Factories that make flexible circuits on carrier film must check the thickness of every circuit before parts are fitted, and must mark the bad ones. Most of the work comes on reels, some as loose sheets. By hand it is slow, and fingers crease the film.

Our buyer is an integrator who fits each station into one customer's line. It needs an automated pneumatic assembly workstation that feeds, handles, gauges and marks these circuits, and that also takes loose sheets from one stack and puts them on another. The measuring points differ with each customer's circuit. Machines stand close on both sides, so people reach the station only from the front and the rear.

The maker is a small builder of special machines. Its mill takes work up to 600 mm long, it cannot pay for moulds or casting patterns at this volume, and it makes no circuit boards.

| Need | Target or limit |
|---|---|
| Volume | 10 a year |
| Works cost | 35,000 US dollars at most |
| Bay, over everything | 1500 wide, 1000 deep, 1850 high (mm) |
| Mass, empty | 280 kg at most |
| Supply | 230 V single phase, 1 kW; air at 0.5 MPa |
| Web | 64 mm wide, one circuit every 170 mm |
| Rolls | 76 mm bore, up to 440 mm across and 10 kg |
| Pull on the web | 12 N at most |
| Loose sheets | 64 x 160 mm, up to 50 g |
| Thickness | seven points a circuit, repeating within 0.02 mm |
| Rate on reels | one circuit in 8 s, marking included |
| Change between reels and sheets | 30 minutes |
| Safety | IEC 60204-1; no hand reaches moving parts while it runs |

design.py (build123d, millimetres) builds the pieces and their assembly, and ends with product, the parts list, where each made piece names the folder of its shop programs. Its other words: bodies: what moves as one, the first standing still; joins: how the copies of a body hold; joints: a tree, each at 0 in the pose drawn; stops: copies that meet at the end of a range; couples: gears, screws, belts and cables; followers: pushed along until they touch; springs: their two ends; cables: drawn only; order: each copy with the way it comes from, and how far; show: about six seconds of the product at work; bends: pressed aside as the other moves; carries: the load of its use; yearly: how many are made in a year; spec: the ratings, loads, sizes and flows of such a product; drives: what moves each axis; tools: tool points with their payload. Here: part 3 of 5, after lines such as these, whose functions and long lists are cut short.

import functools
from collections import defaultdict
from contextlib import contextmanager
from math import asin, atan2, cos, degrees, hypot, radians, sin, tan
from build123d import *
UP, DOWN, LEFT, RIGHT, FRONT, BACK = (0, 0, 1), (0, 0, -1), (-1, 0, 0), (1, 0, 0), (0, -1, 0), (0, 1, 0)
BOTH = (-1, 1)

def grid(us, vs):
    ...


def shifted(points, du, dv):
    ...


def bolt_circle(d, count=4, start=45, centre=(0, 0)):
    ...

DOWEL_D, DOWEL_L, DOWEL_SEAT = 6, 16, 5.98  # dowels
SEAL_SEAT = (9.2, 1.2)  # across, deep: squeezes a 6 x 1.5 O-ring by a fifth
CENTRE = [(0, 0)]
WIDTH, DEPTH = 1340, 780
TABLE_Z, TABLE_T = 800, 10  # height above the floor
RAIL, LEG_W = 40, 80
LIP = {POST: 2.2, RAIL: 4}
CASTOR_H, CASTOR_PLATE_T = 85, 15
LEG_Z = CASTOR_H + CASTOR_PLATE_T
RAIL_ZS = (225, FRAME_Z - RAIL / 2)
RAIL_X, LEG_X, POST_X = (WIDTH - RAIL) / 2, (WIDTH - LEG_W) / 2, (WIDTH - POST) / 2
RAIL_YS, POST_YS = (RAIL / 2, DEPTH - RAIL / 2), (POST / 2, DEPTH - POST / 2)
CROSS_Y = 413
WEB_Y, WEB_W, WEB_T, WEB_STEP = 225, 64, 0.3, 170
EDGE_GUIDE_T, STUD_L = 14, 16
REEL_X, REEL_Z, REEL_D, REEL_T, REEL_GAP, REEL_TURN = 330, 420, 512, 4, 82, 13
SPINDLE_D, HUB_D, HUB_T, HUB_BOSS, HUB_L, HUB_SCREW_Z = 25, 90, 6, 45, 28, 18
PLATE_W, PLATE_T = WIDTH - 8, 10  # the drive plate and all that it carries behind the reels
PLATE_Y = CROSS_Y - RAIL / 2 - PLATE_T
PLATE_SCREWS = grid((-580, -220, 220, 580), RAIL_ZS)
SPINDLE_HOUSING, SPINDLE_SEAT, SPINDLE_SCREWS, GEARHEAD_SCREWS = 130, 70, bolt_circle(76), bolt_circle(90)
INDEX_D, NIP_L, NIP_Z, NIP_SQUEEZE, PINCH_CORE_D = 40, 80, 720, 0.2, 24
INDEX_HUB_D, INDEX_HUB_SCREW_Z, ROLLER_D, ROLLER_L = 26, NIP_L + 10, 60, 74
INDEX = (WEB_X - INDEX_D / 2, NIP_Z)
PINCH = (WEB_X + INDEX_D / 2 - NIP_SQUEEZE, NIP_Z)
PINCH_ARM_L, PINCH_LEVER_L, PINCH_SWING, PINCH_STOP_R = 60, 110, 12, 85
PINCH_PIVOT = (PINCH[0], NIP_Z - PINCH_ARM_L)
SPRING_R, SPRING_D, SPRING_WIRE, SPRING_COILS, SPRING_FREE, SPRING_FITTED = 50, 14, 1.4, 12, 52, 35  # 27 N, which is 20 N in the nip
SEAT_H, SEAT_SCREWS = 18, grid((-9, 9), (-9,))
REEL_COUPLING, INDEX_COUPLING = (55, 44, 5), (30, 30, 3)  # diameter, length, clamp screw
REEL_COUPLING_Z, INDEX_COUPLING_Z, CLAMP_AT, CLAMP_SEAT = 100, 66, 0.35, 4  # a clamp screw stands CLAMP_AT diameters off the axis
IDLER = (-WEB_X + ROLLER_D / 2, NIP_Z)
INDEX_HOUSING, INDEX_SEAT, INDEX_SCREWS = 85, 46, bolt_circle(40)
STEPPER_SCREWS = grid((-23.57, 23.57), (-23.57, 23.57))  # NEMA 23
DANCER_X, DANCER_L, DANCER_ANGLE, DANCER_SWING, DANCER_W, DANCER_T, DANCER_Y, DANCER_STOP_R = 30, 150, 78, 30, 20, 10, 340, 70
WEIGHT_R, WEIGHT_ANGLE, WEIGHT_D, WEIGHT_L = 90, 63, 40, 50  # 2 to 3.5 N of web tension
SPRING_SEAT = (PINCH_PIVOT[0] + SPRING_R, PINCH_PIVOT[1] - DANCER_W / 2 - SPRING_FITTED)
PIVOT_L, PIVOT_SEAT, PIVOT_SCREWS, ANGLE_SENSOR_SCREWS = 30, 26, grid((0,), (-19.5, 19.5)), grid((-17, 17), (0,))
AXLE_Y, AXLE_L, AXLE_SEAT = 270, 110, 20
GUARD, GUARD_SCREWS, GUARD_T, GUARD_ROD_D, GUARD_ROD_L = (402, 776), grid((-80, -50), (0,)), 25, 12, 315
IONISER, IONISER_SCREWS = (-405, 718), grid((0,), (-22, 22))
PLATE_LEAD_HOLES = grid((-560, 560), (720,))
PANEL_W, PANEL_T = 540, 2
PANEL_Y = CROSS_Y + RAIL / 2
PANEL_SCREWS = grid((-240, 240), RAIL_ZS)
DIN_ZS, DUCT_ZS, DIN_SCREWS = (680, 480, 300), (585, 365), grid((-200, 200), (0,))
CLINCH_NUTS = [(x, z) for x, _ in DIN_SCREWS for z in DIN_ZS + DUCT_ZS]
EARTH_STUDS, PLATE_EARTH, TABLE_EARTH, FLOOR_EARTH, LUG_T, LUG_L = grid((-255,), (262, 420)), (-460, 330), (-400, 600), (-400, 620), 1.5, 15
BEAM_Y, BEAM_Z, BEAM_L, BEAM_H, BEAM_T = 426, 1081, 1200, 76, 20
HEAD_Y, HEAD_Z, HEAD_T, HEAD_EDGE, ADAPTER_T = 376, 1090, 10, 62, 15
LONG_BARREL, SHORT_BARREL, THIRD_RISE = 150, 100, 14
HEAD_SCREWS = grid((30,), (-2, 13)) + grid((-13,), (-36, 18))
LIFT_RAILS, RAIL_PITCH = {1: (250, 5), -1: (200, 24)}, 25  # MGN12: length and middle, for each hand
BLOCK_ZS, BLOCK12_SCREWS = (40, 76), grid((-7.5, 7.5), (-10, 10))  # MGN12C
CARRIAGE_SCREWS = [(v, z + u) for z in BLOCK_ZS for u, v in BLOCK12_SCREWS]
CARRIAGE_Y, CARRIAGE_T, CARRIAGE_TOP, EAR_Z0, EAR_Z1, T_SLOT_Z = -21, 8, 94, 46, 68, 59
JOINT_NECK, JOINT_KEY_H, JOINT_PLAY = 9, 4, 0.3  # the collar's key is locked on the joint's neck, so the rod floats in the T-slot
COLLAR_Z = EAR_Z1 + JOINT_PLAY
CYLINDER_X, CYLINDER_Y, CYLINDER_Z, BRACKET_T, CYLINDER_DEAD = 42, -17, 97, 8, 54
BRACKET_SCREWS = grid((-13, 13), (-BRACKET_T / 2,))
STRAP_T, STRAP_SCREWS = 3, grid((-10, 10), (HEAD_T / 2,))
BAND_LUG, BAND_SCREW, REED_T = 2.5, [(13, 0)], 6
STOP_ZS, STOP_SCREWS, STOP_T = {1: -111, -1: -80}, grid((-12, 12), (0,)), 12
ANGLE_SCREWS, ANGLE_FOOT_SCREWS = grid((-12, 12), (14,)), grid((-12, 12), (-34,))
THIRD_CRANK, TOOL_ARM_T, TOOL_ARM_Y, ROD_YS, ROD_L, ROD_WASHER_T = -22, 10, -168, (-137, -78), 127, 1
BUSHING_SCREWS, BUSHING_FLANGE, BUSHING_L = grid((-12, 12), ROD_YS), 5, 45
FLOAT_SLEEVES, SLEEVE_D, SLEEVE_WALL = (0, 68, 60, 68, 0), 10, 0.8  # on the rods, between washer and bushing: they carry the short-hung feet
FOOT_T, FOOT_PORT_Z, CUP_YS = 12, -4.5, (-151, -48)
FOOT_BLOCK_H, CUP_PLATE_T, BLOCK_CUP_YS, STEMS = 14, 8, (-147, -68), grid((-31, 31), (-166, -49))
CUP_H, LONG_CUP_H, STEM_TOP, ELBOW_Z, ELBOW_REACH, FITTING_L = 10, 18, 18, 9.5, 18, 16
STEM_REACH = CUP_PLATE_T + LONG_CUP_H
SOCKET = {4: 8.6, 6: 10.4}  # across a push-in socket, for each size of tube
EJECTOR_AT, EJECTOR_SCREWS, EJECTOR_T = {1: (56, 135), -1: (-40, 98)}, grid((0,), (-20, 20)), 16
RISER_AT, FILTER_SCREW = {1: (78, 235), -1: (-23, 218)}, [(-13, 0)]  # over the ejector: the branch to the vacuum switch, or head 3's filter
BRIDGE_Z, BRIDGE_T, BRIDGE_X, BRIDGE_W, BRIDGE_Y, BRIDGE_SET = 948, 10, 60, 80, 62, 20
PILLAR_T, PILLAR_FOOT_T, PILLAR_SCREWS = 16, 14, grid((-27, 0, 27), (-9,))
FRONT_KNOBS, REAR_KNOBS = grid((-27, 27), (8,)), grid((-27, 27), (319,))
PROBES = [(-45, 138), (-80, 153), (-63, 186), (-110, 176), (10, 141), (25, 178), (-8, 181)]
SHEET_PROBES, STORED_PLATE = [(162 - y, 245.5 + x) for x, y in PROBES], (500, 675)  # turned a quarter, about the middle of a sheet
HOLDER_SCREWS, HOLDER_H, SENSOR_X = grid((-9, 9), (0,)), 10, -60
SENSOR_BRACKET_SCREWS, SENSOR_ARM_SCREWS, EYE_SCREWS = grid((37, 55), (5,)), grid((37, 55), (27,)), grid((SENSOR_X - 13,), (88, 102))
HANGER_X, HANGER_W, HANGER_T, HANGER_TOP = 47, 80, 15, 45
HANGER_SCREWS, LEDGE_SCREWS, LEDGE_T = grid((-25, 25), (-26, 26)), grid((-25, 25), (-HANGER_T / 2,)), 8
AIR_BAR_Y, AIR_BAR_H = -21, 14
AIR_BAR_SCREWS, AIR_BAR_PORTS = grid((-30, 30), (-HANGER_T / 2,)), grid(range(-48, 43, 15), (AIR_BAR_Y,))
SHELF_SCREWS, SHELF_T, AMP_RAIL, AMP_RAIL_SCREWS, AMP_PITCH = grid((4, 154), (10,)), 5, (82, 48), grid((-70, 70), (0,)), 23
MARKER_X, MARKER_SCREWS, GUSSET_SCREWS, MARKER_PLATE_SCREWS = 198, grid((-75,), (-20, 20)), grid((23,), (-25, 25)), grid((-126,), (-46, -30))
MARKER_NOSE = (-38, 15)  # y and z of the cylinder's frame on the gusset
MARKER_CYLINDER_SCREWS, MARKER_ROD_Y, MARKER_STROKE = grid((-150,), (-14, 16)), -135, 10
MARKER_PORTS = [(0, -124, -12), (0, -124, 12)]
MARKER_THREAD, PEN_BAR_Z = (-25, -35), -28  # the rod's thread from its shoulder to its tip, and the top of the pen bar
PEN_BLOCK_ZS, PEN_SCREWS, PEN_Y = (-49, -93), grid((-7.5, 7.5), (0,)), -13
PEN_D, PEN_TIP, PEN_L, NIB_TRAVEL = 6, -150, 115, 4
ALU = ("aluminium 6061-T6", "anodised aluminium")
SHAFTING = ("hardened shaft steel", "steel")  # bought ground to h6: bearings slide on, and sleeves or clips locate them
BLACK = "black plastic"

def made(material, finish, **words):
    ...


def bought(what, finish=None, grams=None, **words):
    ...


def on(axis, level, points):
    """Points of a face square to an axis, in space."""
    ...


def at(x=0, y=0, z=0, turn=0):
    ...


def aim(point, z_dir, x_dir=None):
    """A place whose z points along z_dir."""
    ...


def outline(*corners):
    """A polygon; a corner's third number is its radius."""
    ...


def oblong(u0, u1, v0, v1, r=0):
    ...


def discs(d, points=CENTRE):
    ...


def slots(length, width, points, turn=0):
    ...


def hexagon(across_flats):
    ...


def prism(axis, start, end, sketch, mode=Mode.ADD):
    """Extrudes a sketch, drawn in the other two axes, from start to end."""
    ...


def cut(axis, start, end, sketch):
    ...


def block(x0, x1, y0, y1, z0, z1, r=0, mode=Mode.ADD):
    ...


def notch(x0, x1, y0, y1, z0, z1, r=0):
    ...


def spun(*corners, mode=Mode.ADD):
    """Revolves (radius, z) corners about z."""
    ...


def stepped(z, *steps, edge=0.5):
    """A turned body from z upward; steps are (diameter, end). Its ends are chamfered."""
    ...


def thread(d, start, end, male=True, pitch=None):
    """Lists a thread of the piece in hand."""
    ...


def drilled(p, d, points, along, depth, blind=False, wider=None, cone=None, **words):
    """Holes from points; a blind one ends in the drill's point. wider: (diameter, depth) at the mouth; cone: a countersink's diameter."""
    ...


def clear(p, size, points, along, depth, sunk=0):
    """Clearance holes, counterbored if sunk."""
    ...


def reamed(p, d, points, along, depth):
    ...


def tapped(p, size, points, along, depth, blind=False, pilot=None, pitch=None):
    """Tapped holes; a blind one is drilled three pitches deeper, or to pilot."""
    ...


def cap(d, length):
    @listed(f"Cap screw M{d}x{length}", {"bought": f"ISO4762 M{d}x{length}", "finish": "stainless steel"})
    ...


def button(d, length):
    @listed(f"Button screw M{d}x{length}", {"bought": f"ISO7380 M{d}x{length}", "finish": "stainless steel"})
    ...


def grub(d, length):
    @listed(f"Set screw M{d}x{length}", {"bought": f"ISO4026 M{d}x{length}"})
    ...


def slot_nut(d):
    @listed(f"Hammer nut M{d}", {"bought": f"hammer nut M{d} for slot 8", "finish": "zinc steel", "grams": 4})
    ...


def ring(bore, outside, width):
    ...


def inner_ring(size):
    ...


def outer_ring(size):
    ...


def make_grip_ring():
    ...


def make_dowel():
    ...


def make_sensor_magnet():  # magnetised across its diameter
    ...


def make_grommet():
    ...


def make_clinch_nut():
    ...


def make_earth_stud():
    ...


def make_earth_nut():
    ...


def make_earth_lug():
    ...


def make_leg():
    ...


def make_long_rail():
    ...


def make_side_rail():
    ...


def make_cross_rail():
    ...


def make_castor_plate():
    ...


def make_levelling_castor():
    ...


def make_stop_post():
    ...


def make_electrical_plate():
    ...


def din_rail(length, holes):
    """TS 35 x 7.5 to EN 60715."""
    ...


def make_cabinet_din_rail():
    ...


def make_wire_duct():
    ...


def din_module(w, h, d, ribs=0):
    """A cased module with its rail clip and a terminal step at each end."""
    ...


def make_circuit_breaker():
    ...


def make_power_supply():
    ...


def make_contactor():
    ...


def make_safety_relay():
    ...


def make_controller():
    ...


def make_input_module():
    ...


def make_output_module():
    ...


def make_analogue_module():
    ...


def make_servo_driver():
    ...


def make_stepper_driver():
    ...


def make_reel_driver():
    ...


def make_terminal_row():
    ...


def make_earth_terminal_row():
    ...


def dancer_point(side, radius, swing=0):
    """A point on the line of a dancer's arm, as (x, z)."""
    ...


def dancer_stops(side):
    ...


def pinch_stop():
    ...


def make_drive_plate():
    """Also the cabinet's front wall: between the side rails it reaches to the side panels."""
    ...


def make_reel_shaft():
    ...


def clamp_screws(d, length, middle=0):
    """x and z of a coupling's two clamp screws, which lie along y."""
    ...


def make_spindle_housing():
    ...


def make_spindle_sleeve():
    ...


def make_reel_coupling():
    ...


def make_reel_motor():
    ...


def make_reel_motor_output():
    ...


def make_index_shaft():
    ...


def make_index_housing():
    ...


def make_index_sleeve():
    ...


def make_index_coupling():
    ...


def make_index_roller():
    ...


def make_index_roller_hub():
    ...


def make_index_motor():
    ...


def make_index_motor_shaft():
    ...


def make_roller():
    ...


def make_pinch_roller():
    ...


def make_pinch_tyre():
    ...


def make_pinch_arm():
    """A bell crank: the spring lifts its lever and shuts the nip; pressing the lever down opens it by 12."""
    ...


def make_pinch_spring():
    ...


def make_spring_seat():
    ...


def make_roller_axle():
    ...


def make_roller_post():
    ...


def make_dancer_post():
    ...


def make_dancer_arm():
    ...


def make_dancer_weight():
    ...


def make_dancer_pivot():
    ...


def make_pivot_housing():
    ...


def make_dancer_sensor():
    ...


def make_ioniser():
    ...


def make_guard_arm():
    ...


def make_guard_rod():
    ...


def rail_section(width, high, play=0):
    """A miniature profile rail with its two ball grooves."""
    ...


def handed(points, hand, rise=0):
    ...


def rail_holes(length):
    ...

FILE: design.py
def head_plate(hand, rise, barrel):
    length, middle = LIFT_RAILS[hand]
    top, bottom = CYLINDER_Z + barrel + CYLINDER_DEAD, min(middle - length / 2 - 5, STOP_ZS[hand] - STOP_T / 2)
    with BuildPart() as p:
        prism("y", 0, HEAD_T, outline(*handed([(-20, bottom), (HEAD_EDGE, bottom), (HEAD_EDGE, top), (22, top), (22, 132, 6), (-20, 132)], hand, rise)))
        tapped(p, 3, on("y", 0, shifted(grid((0,), rail_holes(length)), 0, middle + rise) + shifted(EJECTOR_SCREWS, EJECTOR_AT[hand][0], EJECTOR_AT[hand][1] + rise)), BACK, HEAD_T)
        tapped(p, 4, on("y", 0, handed(shifted(STOP_SCREWS, CYLINDER_X, STOP_ZS[hand]) + grid((26, 42), (37,)), hand, rise)), BACK, HEAD_T)
        clear(p, 4, on("y", 0, handed(HEAD_SCREWS, hand)), BACK, HEAD_T, 4.5)
        drilled(p, 3, [(37 * hand, 0, 5.5)], BACK, HEAD_T)
        clear(p, 4, on("y", HEAD_T, handed(shifted(BRACKET_SCREWS, CYLINDER_X, CYLINDER_Z), hand, rise)), FRONT, HEAD_T, 5)
        tapped(p, 3, on("z", top + rise, shifted(STRAP_SCREWS, hand * CYLINDER_X, 0)), DOWN, 8, blind=True)
        if hand < 0:
            tapped(p, 3, on("y", 0, shifted(FILTER_SCREW, RISER_AT[hand][0], RISER_AT[hand][1] + rise)), BACK, HEAD_T)
    return p.part


@made(*ALU)
def make_head_plate():
    return head_plate(1, 0, LONG_BARREL)


@made(*ALU)
def make_third_head_plate():
    return head_plate(-1, THIRD_RISE, SHORT_BARREL)


def guide_rail(length):
    with BuildPart() as p:
        prism("x", -length / 2, length / 2, rail_section(12, 8))
        clear(p, 3, on("z", 8, grid(rail_holes(length), (0,))), DOWN, 8, 4.5)
    return p.part


def guide_block():
    with BuildPart() as p:
        block(-17.5, 17.5, -13.5, 13.5, 3, 13, 1)
        cut("x", -18, 18, rail_section(12, 8, 0.03))
        tapped(p, 3, on("z", 13, BLOCK12_SCREWS), DOWN, 3.5, blind=True)
    return p.part


LONG_GUIDE, SHORT_GUIDE = (f"profile rail guide MGN12C, {length} long, with two blocks" for length, _ in LIFT_RAILS.values())


@bought(LONG_GUIDE, "steel", 160)
def make_lift_rail():
    return guide_rail(LIFT_RAILS[1][0])


@bought(LONG_GUIDE, "steel", 34)
def make_lift_block():
    return guide_block()


@bought(SHORT_GUIDE, "steel", 130)
def make_third_lift_rail():
    return guide_rail(LIFT_RAILS[-1][0])


@bought(SHORT_GUIDE, "steel", 34)
def make_third_lift_block():
    return guide_block()


def carriage(hand, rise):
    """The plate on the two blocks; the T-slot in its ear takes the cylinder's rod."""
    x, y1, bottom = CYLINDER_X, CARRIAGE_Y + CARRIAGE_T, -TOOL_ARM_T - rise
    half = [(5, EAR_Z1), (5, T_SLOT_Z), (13, T_SLOT_Z, 2.8), (13, T_SLOT_Z - 6, 2.8)]
    ear = [(21, EAR_Z0, 4), (HEAD_EDGE, EAR_Z0, 2), (HEAD_EDGE, EAR_Z1, 2), *[(x + c[0], *c[1:]) for c in half], *[(x - c[0], *c[1:]) for c in reversed(half)], (21, EAR_Z1, 4)]
    with BuildPart() as p:
        prism("y", CARRIAGE_Y, y1, outline(*handed([*ear, (21, CARRIAGE_TOP), (-20, CARRIAGE_TOP), (-20, bottom), (21, bottom)], hand, rise)))
        clear(p, 3, on("y", CARRIAGE_Y, handed(CARRIAGE_SCREWS, hand, rise)), BACK, CARRIAGE_T, 3)
        drilled(p, 3, on("y", CARRIAGE_Y, handed(grid((16,), BLOCK_ZS), hand, rise)), BACK, CARRIAGE_T)
        tapped(p, 4, on("y", CARRIAGE_Y, ANGLE_SCREWS), BACK, CARRIAGE_T)
        if hand > 0:
            tapped(p, 4, [(x, CYLINDER_Y, EAR_Z0)], UP, T_SLOT_Z - 6 - EAR_Z0)
    return p.part


@made(*ALU)
def make_carriage_plate():
    return carriage(1, 0)


@made(*ALU)
def make_third_carriage_plate():
    return carriage(-1, THIRD_RISE)


@made(*ALU)
def make_cylinder_strap():
    with BuildPart() as p:
        block(-16, 16, CYLINDER_Y - 12, HEAD_T, 0, STRAP_T, 2)
        drilled(p, 13, [(0, CYLINDER_Y, STRAP_T)], DOWN, STRAP_T)
        clear(p, 3, on("z", STRAP_T, STRAP_SCREWS), DOWN, STRAP_T)
    return p.part


@made(*ALU)
def make_cylinder_bracket():
    with BuildPart() as p:
        block(-19, 19, -30, 0, -BRACKET_T, 0)
        drilled(p, 12.5, [(0, CYLINDER_Y, 0)], DOWN, BRACKET_T)
        tapped(p, 4, on("y", 0, BRACKET_SCREWS), FRONT, 9, blind=True)
    return p.part


def cylinder_ports(stroke):
    return (9, stroke + CYLINDER_DEAD - 10)


def cylinder(stroke):
    """A round cylinder of 16 bore standing on its nose's shoulder, with M5 ports toward the front."""
    top = stroke + CYLINDER_DEAD
    with BuildPart() as p:
        stepped(-16, (12, 0), (17.5, top), (12, top + 10))
        for z0, z1 in ((0, 20), (top - 16, top)):
            block(-9.5, 9.5, -9.5, 9.5, z0, z1, 3)
        cut("z", 20, stroke + 32, discs(16))
        cut("z", -16, 20, discs(6.1))
        thread(12, (0, 0, 0), (0, 0, -16), pitch=1)
        thread(12, (0, 0, top), (0, 0, top + 10), pitch=1)
        tapped(p, 5, on("y", -9.5, grid((0,), cylinder_ports(stroke))), BACK, 5)
        for z0, z1 in zip(cylinder_ports(stroke), (21, stroke + 31)):
            cut("z", z0, z1, discs(1.5, [(0, -5)]))
    return p.part


def piston_rod(stroke):
    tip = T_SLOT_Z - CYLINDER_Z - 2
    with BuildPart() as p:
        stepped(tip, (6, stroke + 20), (15.9, stroke + 32))
        thread(6, (0, 0, tip), (0, 0, tip + 22))
    return p.part


LONG_CYLINDER, SHORT_CYLINDER = (f"double-acting pneumatic cylinder, 16 bore x {s} stroke, long rod thread, magnetic piston, NBR seals" for s in (LONG_BARREL, SHORT_BARREL))


@bought(LONG_CYLINDER, "stainless steel", 110)
def make_long_cylinder():
    return cylinder(LONG_BARREL)


@bought(LONG_CYLINDER, "chrome", 55)
def make_long_piston_rod():
    return piston_rod(LONG_BARREL)


@bought(SHORT_CYLINDER, "stainless steel", 90)
def make_short_cylinder():
    return cylinder(SHORT_BARREL)


@bought(SHORT_CYLINDER, "chrome", 45)
def make_short_piston_rod():
    return piston_rod(SHORT_BARREL)


@made("stainless steel 303", "stainless steel")
def make_rod_joint():
    flange, neck = 5, COLLAR_Z - JOINT_KEY_H - T_SLOT_Z
    with BuildPart() as p:
        stepped(-flange, (18, 0), (JOINT_NECK, neck), edge=0.3)
        tapped(p, 6, on("z", neck, CENTRE), DOWN, flange + neck)
    return p.part


@made(*ALU)
def make_joint_collar():
    """Its key stands in the carriage's T-slot and keeps it from turning."""
    with BuildPart() as p:
        block(-8, 8, -7, 7, 0, 7, 1)
        block(-JOINT_NECK / 2, JOINT_NECK / 2, -7, 7, -JOINT_KEY_H, 0)
        tapped(p, 6, on("z", 7, CENTRE), DOWN, 7 + JOINT_KEY_H)
    return p.part


def elbow(knob, tube):
    """A push-in elbow on an M5 stud; its tube leaves along +y."""
    with BuildPart() as p:
        stepped(-3.5, (5, 0), (9, 15), *([(4, 20), (7, 24)] if knob else []))
        prism("y", 0, ELBOW_REACH, discs(SOCKET[tube], [(0, ELBOW_Z)]))
        cut("z", -3.5, ELBOW_Z, discs(2))
        cut("y", -1.5, ELBOW_REACH, discs(2.5, [(0, ELBOW_Z)]))
        thread(5, (0, 0, 0), (0, 0, -3.5))
    return p.part


def straight(tube):
    with BuildPart() as p:
        stepped(-3.5, (5, 0), (SOCKET[tube], FITTING_L))
        cut("z", -3.5, FITTING_L, discs(2.5))
        thread(5, (0, 0, 0), (0, 0, -3.5))
    return p.part


@bought("one-way exhaust throttle, elbow, M5 to 6 mm push-in tube", "#d9d7cf plastic", 9)
def make_throttle():
    return elbow(True, 6)


@bought("one-way throttle, elbow, M5 to 4 mm push-in tube", "#d9d7cf plastic", 8)
def make_probe_throttle():
    return elbow(True, 4)


@bought("push-in elbow fitting M5 for 6 mm tube", "#e3e1d8 plastic", 4)
def make_elbow_fitting():
    return elbow(False, 6)


@bought("push-in straight fitting M5 for 6 mm tube", "#e3e1d8 plastic", 3)
def make_straight_fitting():
    return straight(6)


@bought("one-way exhaust throttle, elbow, M5 to 4 mm push-in tube", "#d9d7cf plastic", 8)
def make_marker_fitting():
    return elbow(True, 4)


@bought("in-line vacuum filter for 6 mm tube, with its holder", "#e6e4d8 plastic", 9)
def make_vacuum_filter():
    with BuildPart() as p:
        stepped(-28, (SOCKET[6], -20), (15, 20), (SOCKET[6], 34))
        cut("z", -28, 34, discs(6.1))
        block(-18, 0, -EJECTOR_T / 2, 3 - EJECTOR_T / 2, -6, 6)
        clear(p, 3, on("y", -EJECTOR_T / 2, FILTER_SCREW), BACK, 3)
    return p.part


@bought("push-in branch fitting for 6 mm tube", BLACK, 8)
def make_branch_fitting():
    with BuildPart() as p:
        stepped(-2, (12, 16))
        prism("z", -16, 0, slots(21, 11, CENTRE))
        cut("z", -16, 16, discs(6.1))
        cut("z", -16, -4, slots(16.2, 6.2, CENTRE))
    return p.part


@bought("mounting band for 16 bore cylinders", "stainless steel", 1.5, flexible=True)
def make_switch_band():
    with BuildPart() as p:
        prism("z", -4, 4, discs(18.3))
        block(8, 16, -BAND_LUG, BAND_LUG + 1, -4, 4)
        cut("z", -4, 4, discs(17.5))
        notch(8, 16, -0.5, 0.5, -4, 4)
        clear(p, 3, on("y", -BAND_LUG, BAND_SCREW), BACK, BAND_LUG - 0.5)
        tapped(p, 3, on("y", 0.5, BAND_SCREW), BACK, BAND_LUG + 0.5)
    return p.part


@bought("reed position switch 24 V with two-core lead", "#bfc0bd plastic", 4)
def make_cylinder_switch():
    with BuildPart() as p:
        block(9.7, 16.6, -BAND_LUG - REED_T, -BAND_LUG, -11, 11, 1)
        clear(p, 3, on("y", -BAND_LUG, BAND_SCREW), FRONT, REED_T)
    return p.part


@bought("vacuum ejector with normally open nozzle valve, release valve, filter, silencer and 24 V vacuum switch, -85 kPa, 25 l/min", "aluminium", 80)
def make_ejector():
    with BuildPart() as p:
        block(-6, 26, -32, 32, 0, EJECTOR_T, 1)
        prism("y", 32, 40, discs(11, [(17, EJECTOR_T / 2)]))
        prism("x", 26, 36, discs(11, [(15, EJECTOR_T / 2)]))
        clear(p, 3, on("z", EJECTOR_T, EJECTOR_SCREWS), DOWN, EJECTOR_T)
    return p.part


@made(*ALU)
def make_stop_block():
    with BuildPart() as p:
        block(-19, 19, -26, 0, -STOP_T / 2, STOP_T / 2)
        tapped(p, 8, [(0, CYLINDER_Y, STOP_T / 2)], DOWN, STOP_T, pitch=1)
        clear(p, 4, on("y", -26, STOP_SCREWS), BACK, 26, 4.5)
    return p.part


@bought("shock absorber M8x1 with built-in end stop, 1 J, drawn pressed in", "blackened steel", 17)
def make_shock_absorber():
    with BuildPart() as p:
        stepped(-47, (8, -12), (3, -7), (6.5, 0))
        thread(8, (0, 0, -47), (0, 0, -12), pitch=1)
    return p.part


@made(*ALU)
def make_arm_angle():
    with BuildPart() as p:
        block(-17, 17, CARRIAGE_Y - 18, CARRIAGE_Y, 0, 5)
        block(-17, 17, CARRIAGE_Y - 5, CARRIAGE_Y, 5, 20)
        clear(p, 4, on("z", 0, ANGLE_FOOT_SCREWS), UP, 5)
        clear(p, 4, on("y", CARRIAGE_Y, ANGLE_SCREWS), FRONT, 5)
    return p.part


def tool_arm(crank):
    """crank: how far its rods stand beside the rail."""
    side = [(0, CARRIAGE_Y), *[(0, -36, 8), (crank, -58, 8)] * bool(crank), (crank, TOOL_ARM_Y)]
    with BuildPart() as p:
        prism("z", -TOOL_ARM_T, 0, outline(*[(c[0] + 20 * s, *c[1:]) for s in BOTH for c in side[::-s]]))
        reamed(p, 15, on("z", 0, grid((crank,), ROD_YS)), DOWN, TOOL_ARM_T)
        tapped(p, 3, on("z", 0, shifted(BUSHING_SCREWS, crank, 0)), DOWN, TOOL_ARM_T)
        tapped(p, 4, on("z", 0, ANGLE_FOOT_SCREWS), DOWN, TOOL_ARM_T)
    return p.part


@made(*ALU)
def make_tool_arm():
    return tool_arm(0)


@made(*ALU)
def make_third_tool_arm():
    return tool_arm(THIRD_CRANK)


@bought("linear ball bushing LMK8L with square flange", "nickel", 45)
def make_ball_bushing():
    with BuildPart() as p:
        prism("z", 0, BUSHING_FLANGE, outline(*[(*c, 4) for c in bolt_circle(36, start=0)]))
        stepped(BUSHING_FLANGE - BUSHING_L, (14.98, 1))
        cut("z", -BUSHING_L, BUSHING_FLANGE, discs(8.04))
        clear(p, 3, on("z", BUSHING_FLANGE, bolt_circle(24, start=0)), DOWN, BUSHING_FLANGE, 3)
    return p.part


@made(*SHAFTING)
def make_float_rod():
    with BuildPart() as p:
        stepped(0, (8, ROD_L), edge=0.3)
        tapped(p, 4, on("z", 0, CENTRE), UP, 10.5, blind=True)
        tapped(p, 4, on("z", ROD_L, CENTRE), DOWN, 10.5, blind=True)
    return p.part


@made("stainless steel 304", "stainless steel")
def make_float_sleeve():
    return ring(SLEEVE_D - 2 * SLEEVE_WALL, SLEEVE_D, FLOAT_SLEEVES[1])


@made("stainless steel 304", "stainless steel")
def make_third_float_sleeve():
    return ring(SLEEVE_D - 2 * SLEEVE_WALL, SLEEVE_D, FLOAT_SLEEVES[2])


def suction_foot(side):
    with BuildPart() as p:
        block(-13, 13, -160, -38, -FOOT_T, 0, 2)
        clear(p, 4, on("z", -FOOT_T, grid((0,), ROD_YS)), UP, FOOT_T, 5)
        tapped(p, 5, on("z", -FOOT_T, grid((0,), CUP_YS)), UP, 5, pilot=9.5)
        tapped(p, 5, on("x", 13 * side, grid(CUP_YS, (FOOT_PORT_Z,))), (-side, 0, 0), 5, pilot=12)
    return p.part


@made(*ALU)
def make_suction_foot():
    return suction_foot(1)


@made(*ALU)
def make_first_suction_foot():
    return suction_foot(-1)


def suction_cup(high):
    with BuildPart() as p:
        spun((1, 3.5), (2.5, 3.5), (2.5, 0), (4.5, 0), (4.5, 6 - high), (3.5, 5 - high), (7.5, 1 - high), (7.5, -high), (6.5, -high), (1, 4 - high))
        thread(5, (0, 0, 0), (0, 0, 3.5))
    return p.part


@bought("flat suction cup 15 mm, silicone, on an M5 nipple", "#8fa6d6 rubber", 3)
def make_suction_cup():
    return suction_cup(CUP_H)


@bought("flat suction cup 15 mm, silicone, on a long M5 nipple", "#8fa6d6 rubber", 5)
def make_long_suction_cup():
    return suction_cup(LONG_CUP_H)


@made(*ALU)
def make_foot_block():
    with BuildPart() as p:
        block(-11, 11, -154, -61, -FOOT_BLOCK_H, 0)
        clear(p, 4, on("z", 0, grid((0,), ROD_YS)), DOWN, FOOT_BLOCK_H)
        drilled(p, 3, on("z", -FOOT_BLOCK_H, grid((0,), BLOCK_CUP_YS)), UP, FOOT_BLOCK_H / 2 + 3, blind=True, wider=SEAL_SEAT)
        tapped(p, 5, on("x", 11, grid(BLOCK_CUP_YS, (-FOOT_BLOCK_H / 2,))), LEFT, 5, pilot=10)
    return p.part


@made(*ALU)
def make_cup_plate():
    side = [(42, -176), (42, -156), (11, -156, 5.5), (11, -59, 5.5), (42, -59), (42, -39)]
    with BuildPart() as p:
        prism("z", -CUP_PLATE_T, 0, outline(*side, *handed(side[::-1], -1)))
        clear(p, 4, on("z", 0, grid((0,), ROD_YS)), DOWN, CUP_PLATE_T)
        tapped(p, 6, on("z", 0, STEMS), DOWN, CUP_PLATE_T)
        tapped(p, 5, on("z", 0, grid((0,), BLOCK_CUP_YS)), DOWN, CUP_PLATE_T)
    return p.part


# Four unpiped stems, set level with the two cups between them, press a sheet flat. They are drawn rigid
STEM = "sprung stem M6 with 12 mm silicone bellows suction cup"


@bought(STEM, "nickel", 6)
def make_sprung_stem():
    with BuildPart() as p:
        stepped(-12, (4, -9), (6, 10), (5, STEM_TOP), edge=0.3)
        cut("z", -12, STEM_TOP, discs(2))
        thread(6, (0, 0, -9), (0, 0, 10))
    return p.part


@bought(STEM, "#e2e2e2 rubber", 1)
def make_bellows_suction_cup():
    folds = [c for z in (-16, -21) for c in ((6, z), (3.5, z - 2.5))]
    with BuildPart() as p:
        spun((1, -12), (5.5, -12), *folds, (6, -STEM_REACH), (5, -STEM_REACH), (1, 3 - STEM_REACH))
    return p.part


# ---------------------------------------------------------------- bridge
@made(*ALU)
def make_pillar_foot():
    with BuildPart() as p:
        block(-BRIDGE_W / 2, BRIDGE_W / 2, -18, PILLAR_T, 0, PILLAR_FOOT_T)
        clear(p, 5, on("z", PILLAR_FOOT_T, PILLAR_SCREWS), DOWN, PILLAR_FOOT_T, 6)
        clear(p, 5, on("z", 0, FRONT_KNOBS), UP, PILLAR_FOOT_T, 6)
    return p.part


@made(*ALU)
def make_bridge_pillar():
    high = BRIDGE_Z - TABLE_Z
    with BuildPart() as p:
        block(-BRIDGE_W / 2, BRIDGE_W / 2, 0, PILLAR_T, PILLAR_FOOT_T, high)
        tapped(p, 5, on("z", PILLAR_FOOT_T, FRONT_KNOBS), UP, 11, blind=True)
        tapped(p, 6, on("z", high, FRONT_KNOBS), DOWN, 12, blind=True)
    return p.part


@made(*ALU)
def make_bridge_plate():
    w = BRIDGE_W / 2
    with BuildPart() as p:
        prism("z", 0, BRIDGE_T, outline((-w, 0), (w, 0), (w, 348), (-w, 348), (-w, 232, 6), (-126, 232), (-126, 160), (-96, 160, 6), (-96, 142), (SENSOR_X, 142, 6), (SENSOR_X, 27), (-w, 27, 6)))
        cut("z", 0, BRIDGE_T, slots(BRIDGE_SET + 6.2, 6.2, shifted(FRONT_KNOBS + REAR_KNOBS, 0, BRIDGE_SET / 2), 90))
        drilled(p, 8.5, on("z", BRIDGE_T, PROBES + grid((0,), (9, REAR_KNOBS[0][1]))), DOWN, BRIDGE_T)
        tapped(p, 3, on("z", BRIDGE_T, [h for c in PROBES for h in shifted(HOLDER_SCREWS, *c)]), DOWN, BRIDGE_T)
        tapped(p, 4, on("x", SENSOR_X, SENSOR_BRACKET_SCREWS), RIGHT, 9.5, blind=True)
    return p.part


@made(*ALU)
def make_sheet_plate():
    """Takes the bridge plate's place for sheet work; the probes and their holders move over to it, turned a quarter."""
    w = BRIDGE_W / 2
    with BuildPart() as p:
        block(-w, w, 0, 348, 0, BRIDGE_T)
        cut("z", 0, BRIDGE_T, slots(BRIDGE_SET + 6.2, 6.2, shifted(FRONT_KNOBS + REAR_KNOBS, 0, BRIDGE_SET / 2), 90))
        drilled(p, 8.5, on("z", BRIDGE_T, SHEET_PROBES), DOWN, BRIDGE_T)
        tapped(p, 3, on("z", BRIDGE_T, [h for c in SHEET_PROBES for h in shifted([(v, u) for u, v in HOLDER_SCREWS], *c)]), DOWN, BRIDGE_T)
    return p.part


@made(*ALU)
def make_probe_holder():
    with BuildPart() as p:
        block(-13, 13, -9, 8, 0, HOLDER_H, 1)
        reamed(p, 8, on("z", HOLDER_H, CENTRE), DOWN, HOLDER_H)
        clear(p, 3, on("z", HOLDER_H, HOLDER_SCREWS), DOWN, HOLDER_H)
        tapped(p, 4, [(0, 8, HOLDER_H / 2)], FRONT, 5)
    return p.part


PROBE = "air-push contact thickness probe, 12 mm range, 8 mm stem"


@bought(PROBE, "#1b1c1f plastic", 90)
def make_thickness_probe():
    with BuildPart() as p:
        stepped(-17, (4, -11), (7.99, 18))
        block(-5.5, 5.5, -13, 7, 16, 72, 2)
        prism("z", 16, 50, discs(17, [(0, 12)]))
        prism("z", 50, 78, discs(13, [(0, 12)]))
        prism("z", 78, 88, discs(8, [(0, 12)]))
        prism("z", 72, 100, discs(7.5))
    return p.part


@bought(PROBE, "#ff3b30 plastic", 1)
def make_probe_lamp():
    with BuildPart() as p:
        block(-4, 4, -12.5, -7, 72, 74.5, 1.5)
    return p.part


@made(*ALU)
def make_sensor_bracket():
    x = SENSOR_X
    with BuildPart() as p:
        prism("x", x - 8, x, oblong(27, 65, 0, 48, 2))
        cut("x", x - 8, x, slots(22, 4.5, SENSOR_ARM_SCREWS, 90))
        clear(p, 4, on("x", x, SENSOR_BRACKET_SCREWS), LEFT, 8)
    return p.part


@made(*ALU)
def make_sensor_arm():
    x = SENSOR_X - 8
    with BuildPart() as p:
        block(x - 10, x, 29, 110, 17, 37)
        tapped(p, 4, on("x", x, SENSOR_ARM_SCREWS), LEFT, 10)
        tapped(p, 3, on("z", 37, EYE_SCREWS), DOWN, 7, blind=True)
    return p.part


@bought("photoelectric registration and splice sensor 24 V", "dark grey plastic", 25)
def make_registration_sensor():
    with BuildPart() as p:
        block(SENSOR_X - 19, SENSOR_X - 7, 82, 138, 37, 48, 2)  # the nose over the web's edge
        clear(p, 3, on("z", 48, EYE_SCREWS), DOWN, 11)
    return p.part


@made(*ALU)
def make_bridge_hanger():
    with BuildPart() as p:
        block(-HANGER_W / 2, HANGER_W / 2, -HANGER_T, 0, BRIDGE_Z - BEAM_Z, HANGER_TOP)
        clear(p, 6, on("y", -HANGER_T, HANGER_SCREWS), BACK, HANGER_T, 7)
        tapped(p, 4, on("z", BRIDGE_Z - BEAM_Z, LEDGE_SCREWS), UP, 10, blind=True)
        tapped(p, 4, on("z", HANGER_TOP, AIR_BAR_SCREWS), DOWN, 9, blind=True)
    return p.part


@made(*ALU)
def make_bridge_ledge():
    with BuildPart() as p:
        block(-HANGER_W / 2, BRIDGE_X + BRIDGE_W / 2 - HANGER_X, -58, 0, -LEDGE_T, 0, 2)
        clear(p, 4, on("z", -LEDGE_T, LEDGE_SCREWS), UP, LEDGE_T, 4.5)
        tapped(p, 6, on("z", -LEDGE_T, shifted(REAR_KNOBS, BRIDGE_X - HANGER_X, BRIDGE_Y - BEAM_Y)), UP, LEDGE_T)
    return p.part


@bought("manifold bar, seven M5 outlets, 6 mm push-in inlet", "aluminium", 110)
def make_air_bar():
    with BuildPart() as p:
        block(-66, 56, -28, -2, 0, AIR_BAR_H)
        cut("x", -66, 48, discs(4, [(AIR_BAR_Y, 6)]))
        prism("x", 56, 56.5, discs(9, [(AIR_BAR_Y, 6)]))  # end plug
        cut("x", 53, 56.5, at(AIR_BAR_Y, 6) * hexagon(4))
        tapped(p, 5, on("z", AIR_BAR_H, AIR_BAR_PORTS), DOWN, 5, pilot=7)
        clear(p, 4, on("z", AIR_BAR_H, AIR_BAR_SCREWS), DOWN, AIR_BAR_H, 5)
    return p.part


@made(*ALU)
def make_amplifier_shelf():
    with BuildPart() as p:
        block(-11, 174, 0, 85, 0, SHELF_T, 3)
        clear(p, 5, on("z", SHELF_T, SHELF_SCREWS), DOWN, SHELF_T)
        tapped(p, 4, on("z", SHELF_T, shifted(AMP_RAIL_SCREWS, *AMP_RAIL)), DOWN, SHELF_T)
    return p.part


@bought("DIN rail TS35, 180 long", "zinc steel", 60)
def make_amplifier_din_rail():
    return din_rail(180, AMP_RAIL_SCREWS)


@bought("probe amplifier 24 V 2 W with DIN rail clip", BLACK, 110)
def make_probe_amplifier():
    return din_module(AMP_PITCH - 1, 80, 48)


# ---------------------------------------------------------------- marker
@made(*ALU)
def make_marker_base():
    with BuildPart() as p:
        block(-86, 30, -10, 0, -BEAM_H / 2, BEAM_H / 2)
        clear(p, 6, on("y", -10, MARKER_SCREWS), BACK, 10, 6.5)
        clear(p, 4, on("y", 0, GUSSET_SCREWS), FRONT, 10, 5)
    return p.part


@made(*ALU)
def make_marker_gusset():
    with BuildPart() as p:
        prism("x", 19, 27, outline((-174, -BEAM_H / 2), (-10, -BEAM_H / 2), (-10, BEAM_H / 2), (-78, 55), (-123, 55), (-174, 2)))
        tapped(p, 4, on("x", 27, shifted(MARKER_PLATE_SCREWS, *MARKER_NOSE) + grid((-104,), (0, 22, 44))), LEFT, 8)
        tapped(p, 4, on("y", -10, GUSSET_SCREWS), FRONT, 9, blind=True)
    return p.part


@made(*ALU)
def make_marker_plate():
    with BuildPart() as p:
        prism("x", 13, 19, outline((-140, -55), (-118, -55), (-118, 24), (-156, 24), (-156, -22), (-140, -22, 5)))
        clear(p, 4, on("x", 13, MARKER_PLATE_SCREWS), RIGHT, 6, 3)
        tapped(p, 3, on("x", 13, MARKER_CYLINDER_SCREWS), RIGHT, 6)
    return p.part


MARKER = "free-mount pneumatic cylinder, 10 bore x 10 stroke, non-rotating rod, with position switch"


@bought(MARKER, "aluminium", 60)
def make_marker_cylinder():
    with BuildPart() as p:
        block(-11, 13, -156, -124, -22, 26, 1)
        cut("z", -2, 6 + MARKER_STROKE, discs(10, [(0, MARKER_ROD_Y)]))
        notch(-2.55, 2.55, MARKER_ROD_Y - 2.55, MARKER_ROD_Y + 2.55, -22, -2)
        clear(p, 3, on("x", -11, MARKER_CYLINDER_SCREWS), RIGHT, 24, 9)
        tapped(p, 5, MARKER_PORTS, FRONT, 4.5)
    return p.part


@bought(MARKER, "chrome", 10)
def make_marker_rod():
    shoulder, tip = MARKER_THREAD
    with BuildPart() as p:
        prism("z", MARKER_STROKE - 2, MARKER_STROKE + 6, discs(9.9))
        block(-2.5, 2.5, -2.5, 2.5, shoulder, MARKER_STROKE - 2)
        prism("z", tip, shoulder, discs(4))
        thread(4, (0, 0, shoulder), (0, 0, tip))
    return p.part


@made(*ALU)
def make_pen_bar():
    with BuildPart() as p:
        block(-12, 12, -5, 5, PEN_BLOCK_ZS[1] - 8, PEN_BAR_Z)
        tapped(p, 3, on("y", -5, [h for z in PEN_BLOCK_ZS for h in shifted(PEN_SCREWS, 0, z)]), BACK, 10)
        tapped(p, 4, on("z", PEN_BAR_Z, CENTRE), DOWN, 9, blind=True)
        drilled(p, 3, on("y", -5, grid((0,), PEN_BLOCK_ZS)), BACK, 10)  # key holes for the pen's set screws
    return p.part


@made(*ALU)
def make_pen_block():
    with BuildPart() as p:
        block(-12, 12, -21, -5, -8, 8)
        drilled(p, PEN_D + 0.1, [(0, PEN_Y, 8)], DOWN, 16)
        clear(p, 3, on("y", -21, PEN_SCREWS), BACK, 16, 3.5)
        tapped(p, 4, on("y", -5, CENTRE), FRONT, 6.5, pilot=8)
    return p.part


PEN = "ink dot marking pen, 6 mm steel barrel, with sprung nib: 4 mm travel, 1 N"


@bought(PEN, "stainless steel", 12)
def make_pen():
    with BuildPart() as p:
        spun((0, 8), (2, 8), (PEN_D / 2, 14), (PEN_D / 2, PEN_L, 1), (0, PEN_L))
        cut("z", 8, 20, discs(2.55))
        cut("z", 20, 24 + NIB_TRAVEL, discs(4.05))
    return p.part


@bought(PEN, BLACK, 0.3)
def make_pen_nib():
    with BuildPart() as p:
        stepped(0, (2.5, 20), (4, 24))
    return p.part


# ---------------------------------------------------------------- places, in the order of assembly
PLACES, BODIES, JOINS, ORDER = defaultdict(list), defaultdict(list, frame=[]), [], []
JOINTS, STOPS, DRIVES, COUPLES, FOLLOWERS, TOOLS, BENDS, SPRINGS, FLOWS, EARTHS = ([] for _ in range(10))
_benches = [ORDER]
WORLD = Location()


def toward(frame, way):
    return [round(v, 5) for v in (frame * Pos(way)).position - frame.position]


def spot(frame, point):
    return [round(v, 2) for v in (frame * Pos(point)).position]


def way_in(way, travel, then):
    """One straight move, or several, from a piece's place outward."""
    return {"path": [[v * travel for v in way], *map(list, then)]} if then else {"from": list(way), "travel": travel}


def put(make, places, way=UP, body="frame", travel=40, then=(), **words):
    """One step: copies of a piece come in from way. Gives their names."""
    names = []
    for place in places if isinstance(places, list) else [places]:
        PLACES[make.title].append(place)
        names.append(f"{make.title}-{len(PLACES[make.title])}")
    BODIES[body] += names
    _benches[-1].append({"put": names, **words} if "in_place" in words else {"put": names, **way_in(way, travel, then), **words})
    return list(names)


def along_with(make, place, body="frame"):
    """A further part of the bought unit of the last step."""
    names = put(make, place, body=body)
    _benches[-1].pop()
    _benches[-1][-1]["put"] += names
    return names


@contextmanager
def aside(name, way, travel, then=()):
    """What is built on the bench, and goes in as one."""
    _benches.append([])
    yield
    steps = _benches.pop()
    _benches[-1] += [{"group": name, "steps": steps}, {"put": ["@" + name], **way_in(way, travel, then)}]


def screw(make, frame, points, along, body="frame", then=()):
    """Screws whose heads bear at points."""
    out = -Vector(along)
    length = make.title.rpartition("x")[2]
    return put(make, [frame * aim(point, out) for point in points], toward(frame, out), body, (int(length) if length.isdigit() else STUD_L) + 2, then)


def set_screw(d, length, frame, z, shaft_d, body="frame", out=RIGHT, then=()):
    """A set screw whose tip bears on a shaft along the frame's z."""
    return screw(grub(d, length), frame, [Vector(out) * (shaft_d / 2 + length) + Vector(0, 0, z)], -Vector(out), body, then)


def hammer_nuts(d, size, points, out, across):
    """Nuts dropped into a profile's slot and turned a quarter; points lie on its face."""
    for point in points:
        seat = Vector(point) - Vector(out) * LIP[size]
        put(slot_nut(d), aim(seat, out, across), out, travel=15, turn={"at": list(seat), "axis": list(out), "angle": 90})


def dowels(hosts, frame, points, out, then=()):
    """Dowels pressed in until their middles lie at points."""
    pins = put(make_dowel, [frame * aim(point, out) * at(z=-DOWEL_L / 2) for point in points], out, travel=DOWEL_L + 6, then=then)
    JOINS.extend([pin, host, "press"] for pin, host in grid(pins, hosts))


def earth(face, sheet=None, wall=PANEL_T, length=8):
    """A ring terminal on bare metal: under a screw, or on a stud pressed into the sheet that is named."""
    out = toward(face, UP)
    if sheet:
        JOINS.append([*put(make_earth_stud, face * at(z=-wall), toward(face, DOWN)), *sheet, "press"])
    put(make_earth_lug, face, out)
    if sheet:
        put(make_earth_nut, face * at(z=LUG_T), out)
    else:
        screw(button(4, length), face, on("z", LUG_T, CENTRE), DOWN)
    EARTHS.append(face)


def clamp(hub, shaft, size, frame, place, body, then=()):
    """Draws a slit hub shut on its shaft; place: x and z of the screw."""
    screw(cap(size, {3: 12, 5: 16}[size]), frame, on("y", CLAMP_SEAT, [place]), FRONT, body, then)
    JOINS.append([hub[0], shaft[-1], "clamp"])


def bearing(size, place, way, inner_body, outer_body, shaft=None, housing=None, travel=40):
    inner = put(inner_ring(size), place, way, inner_body, travel)
    outer = along_with(outer_ring(size), place, outer_body)
    JOINS.extend([[a[0], b[0], "press"] for a, b in ((inner, shaft), (outer, housing)) if b])


def joint(name, kind, parent, child, point, axis, **words):
    JOINTS.append({"name": name, "type": kind, "on": parent, "moves": child, "at": list(point), "axis": list(axis), **words})


def rail_with_screws(make, size, length, places):
    """The heads of its end screws slide down the slots of the profiles that it meets."""
    put(make, places)
    for place in places:
        for s in BOTH:
            screw(button(8, 20), place, [(0, 0, s * (length / 2 + LIP[size]))], (0, 0, -s))


def fit_lower_frame():
    legs = [at(s * LEG_X, y, LEG_Z, 90 + 90 * s) for s, y in grid(BOTH, RAIL_YS)]
    with aside("legs", UP, 40):
        put(make_leg, legs)
        put(make_castor_plate, [leg * at(z=-CASTOR_PLATE_T) for leg in legs], DOWN)
        for leg in legs:
            screw(cap(8, 20), leg, on("z", 9 - CASTOR_PLATE_T, grid((-RAIL / 2, RAIL / 2), (0,))), UP)
        put(make_levelling_castor, [at(s * LEG_X, y, 0, 90 * s) for s, y in grid(BOTH, RAIL_YS)], DOWN)
    for level, z in zip(("lower", "upper"), RAIL_ZS):
        fixings = [hole for hole in PLATE_SCREWS if hole[1] == z]
        with aside(f"{level} long rails", UP, TABLE_Z + RAIL - z):
            rail_with_screws(make_long_rail, RAIL, WIDTH - 2 * LEG_W, [aim((0, y, z), RIGHT) for y in RAIL_YS[level == "lower":]])
        with aside(f"{level} side rails", UP, TABLE_Z + RAIL - z):
            sides = [aim((s * RAIL_X, DEPTH / 2, z), BACK, UP) for s in BOTH]
            rail_with_screws(make_side_rail, RAIL, DEPTH - 2 * RAIL, sides)
            with aside(f"{level} cross rail", BACK, DEPTH / 2):
                rail_with_screws(make_cross_rail, RAIL, WIDTH - 2 * RAIL, [aim((0, CROSS_Y, z), RIGHT)])
            hammer_nuts(6, RAIL, on("y", PLATE_Y + PLATE_T, fixings), FRONT, UP)
        if level == "lower":  # the upper side rails shut the drive plate in
            with aside("drive plate", FRONT, 20, [(0, 0, 600)]):
                put(make_drive_plate, at(y=PLATE_Y))
                put(make_grommet, [aim(point, BACK) for point in on("y", PLATE_Y, PLATE_LEAD_HOLES)], FRONT, travel=20)
                earth(aim((PLATE_EARTH[0], PLATE_Y + PLATE_T, PLATE_EARTH[1]), BACK))
        screw(cap(6, 20), WORLD, on("y", PLATE_Y, fixings), BACK)

def fit_roller(name, centre, post, body, tyre=None):
    """An idler on its axle and post; gives the name of the piece that the web touches."""
    axis, length = aim((centre[0], 0, centre[1]), BACK, UP), NIP_L if tyre else ROLLER_L
    y0, y1 = WEB_Y - length / 2, WEB_Y + length / 2
    with aside(name, FRONT, 60):
        face = roller = put(make_pinch_roller if tyre else make_roller, axis * at(z=y0), body=name)
        if tyre:
            face = put(tyre, axis * at(z=y0), FRONT, name, 90)
            JOINS.append([*face, *roller, "glue"])
        bearing(688, axis * at(z=y0), FRONT, body, name, housing=roller)
        bearing(688, axis * at(z=y1 - 5), BACK, body, name, housing=roller)
        axle = put(make_roller_axle, axis * at(z=AXLE_Y + AXLE_SEAT - AXLE_L), BACK, body, AXLE_L)
        for y, way in ((y0 - 0.8, FRONT), (y1, BACK)):
            JOINS.append([*put(make_grip_ring, axis * at(z=y), way, body), *axle, "clamp"])
        put(post, axis * at(z=AXLE_Y), BACK, body)
        set_screw(4, 5, axis, AXLE_Y + AXLE_SEAT / 2, 8, body)
    joint(name, "hinge", body, name, (centre[0], WEB_Y, centre[1]), BACK)
    return face[0]


def fit_reel_spindle(name, side):
    body, axis = f"{name} reel", aim((side * REEL_X, PLATE_Y + PLATE_T, REEL_Z), BACK, UP)
    clamps = clamp_screws(*REEL_COUPLING[:2], REEL_COUPLING_Z)
    with aside(f"{name} housing", BACK, 420):
        put(make_spindle_housing, axis)
        with aside(f"{name} spindle", FRONT, 140):
            shaft = put(make_reel_shaft, axis * at(z=-PLATE_Y - PLATE_T), body=body)
            bearing(6205, axis, BACK, body, "frame", travel=110)
            put(make_spindle_sleeve, axis * at(z=15), BACK, body, 100)
            set_screw(6, 8, axis, SPINDLE_SEAT / 2, SPINDLE_D, body)
            bearing(6205, axis * at(z=SPINDLE_SEAT - 15), BACK, body, "frame", travel=60)
        hub = put(make_reel_coupling, axis * at(z=REEL_COUPLING_Z), BACK, body, 60)
        clamp(hub, shaft, REEL_COUPLING[2], axis, clamps[0], body, [(50, 0, 0)])
    screw(cap(6, 20), axis, on("z", -PLATE_T, SPINDLE_SCREWS), UP)
    motor = put(make_reel_motor, axis * at(z=SPINDLE_HOUSING, turn=-90), BACK) + along_with(make_reel_motor_output, axis * at(z=SPINDLE_HOUSING), body)
    screw(cap(6, 20), axis, on("z", SPINDLE_HOUSING + 10, GEARHEAD_SCREWS), DOWN)
    clamp(hub, motor, REEL_COUPLING[2], axis, clamps[1], body, [(50, 0, 0), (0, 400, 0)])
    joint(name, "hinge", "frame", body, spot(axis, (0, 0, SPINDLE_SEAT / 2)), BACK)
    DRIVES.append({"joint": name, "by": motor, "rated": 4, "peak": 6, "speed": 180, "brake": False})


def fit_index_drive(pinch):
    body, axis = "index roller", aim((INDEX[0], PLATE_Y + PLATE_T, NIP_Z), BACK, UP)
    clamps, nose = clamp_screws(*INDEX_COUPLING[:2], INDEX_COUPLING_Z), WEB_Y - NIP_L / 2 - PLATE_Y - PLATE_T
    with aside("index housing", BACK, 220, [(0, 0, -60), (0, 400, 0)]):
        put(make_index_housing, axis)
        with aside("index spindle", FRONT, 100):
            shaft = put(make_index_shaft, axis * at(z=nose), body=body)
            bearing(6001, axis, BACK, body, "frame", travel=80)
            put(make_index_sleeve, axis * at(z=8), BACK, body, 70)
            set_screw(4, 5, axis, INDEX_SEAT / 2, 12, body)
            bearing(6001, axis * at(z=INDEX_SEAT - 8), BACK, body, "frame")
        hub = put(make_index_coupling, axis * at(z=INDEX_COUPLING_Z), BACK, body)
        clamp(hub, shaft, INDEX_COUPLING[2], axis, clamps[0], body, [(40, 0, 0)])
    screw(cap(5, 20), axis, on("z", -PLATE_T, INDEX_SCREWS), UP)
    motor = put(make_index_motor, axis * at(z=INDEX_HOUSING, turn=90), BACK) + along_with(make_index_motor_shaft, axis * at(z=INDEX_HOUSING), body)
    screw(cap(4, 12), axis, on("z", INDEX_HOUSING + 5, STEPPER_SCREWS), DOWN)
    clamp(hub, motor, INDEX_COUPLING[2], axis, clamps[1], body, [(40, 0, 0), (0, 0, 100)])
    roller = put(make_index_roller, axis * at(z=nose), FRONT, body, 110)
    hub = along_with(make_index_roller_hub, axis * at(z=nose, turn=-90), body)
    JOINS.append([*hub, *roller, "glue"])
    clamp(hub, shaft, 3, axis * at(z=nose, turn=-90), (CLAMP_AT * INDEX_HUB_D, INDEX_HUB_SCREW_Z), body, [(0, 0, 70)])
    joint("index", "hinge", "frame", body, spot(axis, (0, 0, INDEX_SEAT / 2)), BACK)
    DRIVES.append({"joint": "index", "by": motor, "rated": 1.2, "peak": 2, "speed": 860, "brake": False})
    COUPLES.append({"follows": "pinch roller", "drive": "index", "between": [pinch, *roller], "friction": True})
    STOPS.append({"joint": "nip release", "at": 0, "between": [pinch, *roller]})


def fit_pivot(name, centre, magnet):
    """A pivot in two bearings on the drive plate's front; gives its frame."""
    axis = aim((centre[0], PLATE_Y, centre[1]), FRONT)
    with aside(f"{name} housing", FRONT, 60):
        put(make_pivot_housing, axis)
        with aside(f"{name} pivot", BACK, 60):
            pivot = put(make_dancer_pivot, aim((centre[0], DANCER_Y, centre[1]), BACK), body=name)
            bearing(6001, axis, BACK, name, "frame", pivot)
            bearing(6001, axis * at(z=PIVOT_SEAT - 8), FRONT, name, "frame", pivot)
            if magnet:
                JOINS.append([*put(make_sensor_magnet, axis * at(z=-8), BACK, name), *pivot, "glue"])
    screw(cap(4, 16), axis, on("z", -PLATE_T, PIVOT_SCREWS), UP)
    return axis


def fit_pinch_lever():
    """The pinch roller on its sprung bell crank; gives its tyre's name."""
    name, (x, z), back = "nip release", PINCH_PIVOT, PLATE_Y + PLATE_T
    fit_pivot(name, PINCH_PIVOT, magnet=False)
    post = put(make_stop_post, aim(on("y", PLATE_Y, [pinch_stop()])[0], FRONT), FRONT)
    screw(cap(5, 20), WORLD, on("y", back, [pinch_stop()]), FRONT)
    joint(name, "hinge", "frame", name, (x, PLATE_Y - PIVOT_SEAT / 2, z), BACK, range=[0, PINCH_SWING])
    crank, seat = at(x, DANCER_Y, z), at(SPRING_SEAT[0], DANCER_Y + DANCER_T / 2, SPRING_SEAT[1])
    with aside("pinch lever", FRONT, 60):
        arm = put(make_pinch_arm, crank, body=name)
        tyre = fit_roller("pinch roller", PINCH, make_dancer_post, name, make_pinch_tyre)
        screw(cap(6, 20), crank, [(0, DANCER_T, PINCH_ARM_L)], FRONT, name)
        put(make_stop_post, crank * aim((PINCH_LEVER_L, 0, 0), FRONT), FRONT, name)
        screw(cap(5, 20), crank, [(PINCH_LEVER_L, DANCER_T, 0)], FRONT, name)
        screw(cap(6, 10), seat, on("z", SPRING_FITTED, CENTRE), UP, name)  # this head and the one on the seat stand in the spring's ends
    set_screw(4, 5, crank * aim((0, 0, 0), BACK), DANCER_T / 2, 12, name, LEFT)
    with aside("spring and seat", DOWN, 20, [(0, -80, 0)]):
        put(make_spring_seat, seat)
        screw(cap(6, 10), seat, on("z", 0, CENTRE), DOWN)
        spring = put(make_pinch_spring, seat)
    screw(cap(5, 20), WORLD, on("y", back, shifted(SEAT_SCREWS, *SPRING_SEAT)), FRONT)
    SPRINGS.append({"copy": spring[0], "from": ["frame", spot(seat, (0, 0, 0))], "to": [name, spot(seat, (0, 0, SPRING_FITTED))]})
    STOPS.append({"joint": name, "at": PINCH_SWING, "between": arm + post})
    return tyre


def fit_dancer(name, side):
    centre = (side * DANCER_X, NIP_Z)
    axis = fit_pivot(name, centre, magnet=True)
    put(make_dancer_sensor, aim((centre[0], PLATE_Y + PLATE_T, NIP_Z), BACK), BACK)
    screw(cap(3, 12), axis, on("z", -PLATE_T - 4, ANGLE_SENSOR_SCREWS), UP)
    posts = put(make_stop_post, [aim(point, FRONT) for point in on("y", PLATE_Y, dancer_stops(side))], FRONT)
    screw(cap(5, 20), WORLD, on("y", PLATE_Y + PLATE_T, dancer_stops(side)), FRONT)
    arm_place = aim((centre[0], DANCER_Y + DANCER_T * (side > 0), NIP_Z), (0, -side, 0), (side, 0, 0)) * at(turn=-DANCER_ANGLE)
    tip, tail = dancer_point(side, DANCER_L), dancer_point(side, WEIGHT_R, WEIGHT_ANGLE)
    joint(name, "hinge", "frame", name, (centre[0], PLATE_Y - PIVOT_SEAT / 2, NIP_Z), (0, -side, 0), range=[0, DANCER_SWING], holds_by="load")
    with aside(f"{name} arm", FRONT, 60):
        arm = put(make_dancer_arm, arm_place, body=name)
        roller = fit_roller(f"{name} roller", tip, make_dancer_post, name)
        BENDS.append(["Web-1", roller])  # the web's loop follows its roller
        put(make_dancer_weight, aim((tail[0], DANCER_Y, tail[1]), FRONT), FRONT, name)
        screw(cap(6, 20), WORLD, on("y", DANCER_Y + DANCER_T, [tip, tail]), FRONT, name)
    set_screw(4, 5, arm_place, DANCER_T / 2, 12, name, LEFT)
    STOPS.extend({"joint": name, "at": swing, "between": [*arm, post]} for swing, post in zip((0, DANCER_SWING), posts))


def fit_web_drives():
    pinch = fit_pinch_lever()
    fit_roller("idler roller", IDLER, make_roller_post, "frame")
    screw(cap(6, 20), WORLD, on("y", PLATE_Y + PLATE_T, [IDLER]), FRONT)
    fit_index_drive(pinch)
    for name, side in (("unwind", -1), ("rewind", 1)):
        fit_reel_spindle(name, side)
        fit_dancer(f"{name} dancer", side)
    guard = at(GUARD[0], PLATE_Y, GUARD[1])
    with aside("guard", DOWN, 15):
        put(make_guard_arm, guard)
        rod = guard * aim((0, 0, 0), FRONT, DOWN)
        put(make_guard_rod, rod, FRONT)
        set_screw(4, 5, rod, GUARD_T / 2, GUARD_ROD_D)
    screw(cap(5, 25), guard, on("y", 8 - GUARD_T, GUARD_SCREWS), BACK, then=[(0, -15, 0), (0, 0, 100)])
    ioniser = at(IONISER[0], PLATE_Y, IONISER[1])
    put(make_ioniser, ioniser, FRONT)
    screw(button(5, 12), ioniser, on("y", -4, IONISER_SCREWS), BACK)


CABINET = {  # module: piece, rail, x, height of its case
    "breaker": (make_circuit_breaker, 0, -225, 84), "supply": (make_power_supply, 0, -150, 124), "safety relay": (make_safety_relay, 0, -75, 100), "controller": (make_controller, 0, 20, 90),
    "inputs": (make_input_module, 0, 115, 90), "outputs": (make_output_module, 0, 170, 90), "analogue": (make_analogue_module, 0, 218, 90),
    "contactor": (make_contactor, 1, -222, 78), "second contactor": (make_contactor, 1, -167, 78),
    "unwind driver": (make_reel_driver, 1, -100, 100), "rewind driver": (make_reel_driver, 1, 0, 100), "index driver": (make_stepper_driver, 1, 100, 118), "servo driver": (make_servo_driver, 1, 200, 160),
    "earth terminals": (make_earth_terminal_row, 2, -195, 50), "drive terminals": (make_terminal_row, 2, -80, 50), "terminals": (make_terminal_row, 2, 50, 50), "field terminals": (make_terminal_row, 2, 180, 50)}


MAIN_EARTH, BONDING_EARTH = (aim(point, BACK, DOWN) for point in on("y", PANEL_Y + PANEL_T, EARTH_STUDS))


def fit_cabinet():
    face = PANEL_Y + PANEL_T
    hammer_nuts(5, RAIL, on("y", PANEL_Y, PANEL_SCREWS), BACK, UP)
    with aside("electrical plate", BACK, 150):
        plate = put(make_electrical_plate, at(y=PANEL_Y))
        JOINS.extend([insert, *plate, "press"] for insert in put(make_clinch_nut, [aim(point, FRONT) for point in on("y", PANEL_Y, CLINCH_NUTS)], FRONT))
        earth(MAIN_EARTH, plate)
        earth(BONDING_EARTH, plate)
        rails = put(make_cabinet_din_rail, [aim((0, face, z), BACK) for z in DIN_ZS], BACK)
        put(make_wire_duct, [aim((0, face, z), BACK) for z in DUCT_ZS], BACK)
        for level, zs in ((1, DIN_ZS), (2, DUCT_ZS)):
            screw(button(4, 6), WORLD, on("y", face + level, [(x, z) for x, _ in DIN_SCREWS for z in zs]), FRONT)
        for make, rail, x, _ in CABINET.values():
            JOINS.append([*put(make, aim((x, face, DIN_ZS[rail]), BACK), RIGHT, travel=450 - x), rails[rail], "clamp"])
    screw(button(5, 10), WORLD, on("y", face, PANEL_SCREWS), FRONT, then=[(0, 250, 0), (0, 0, 620)])
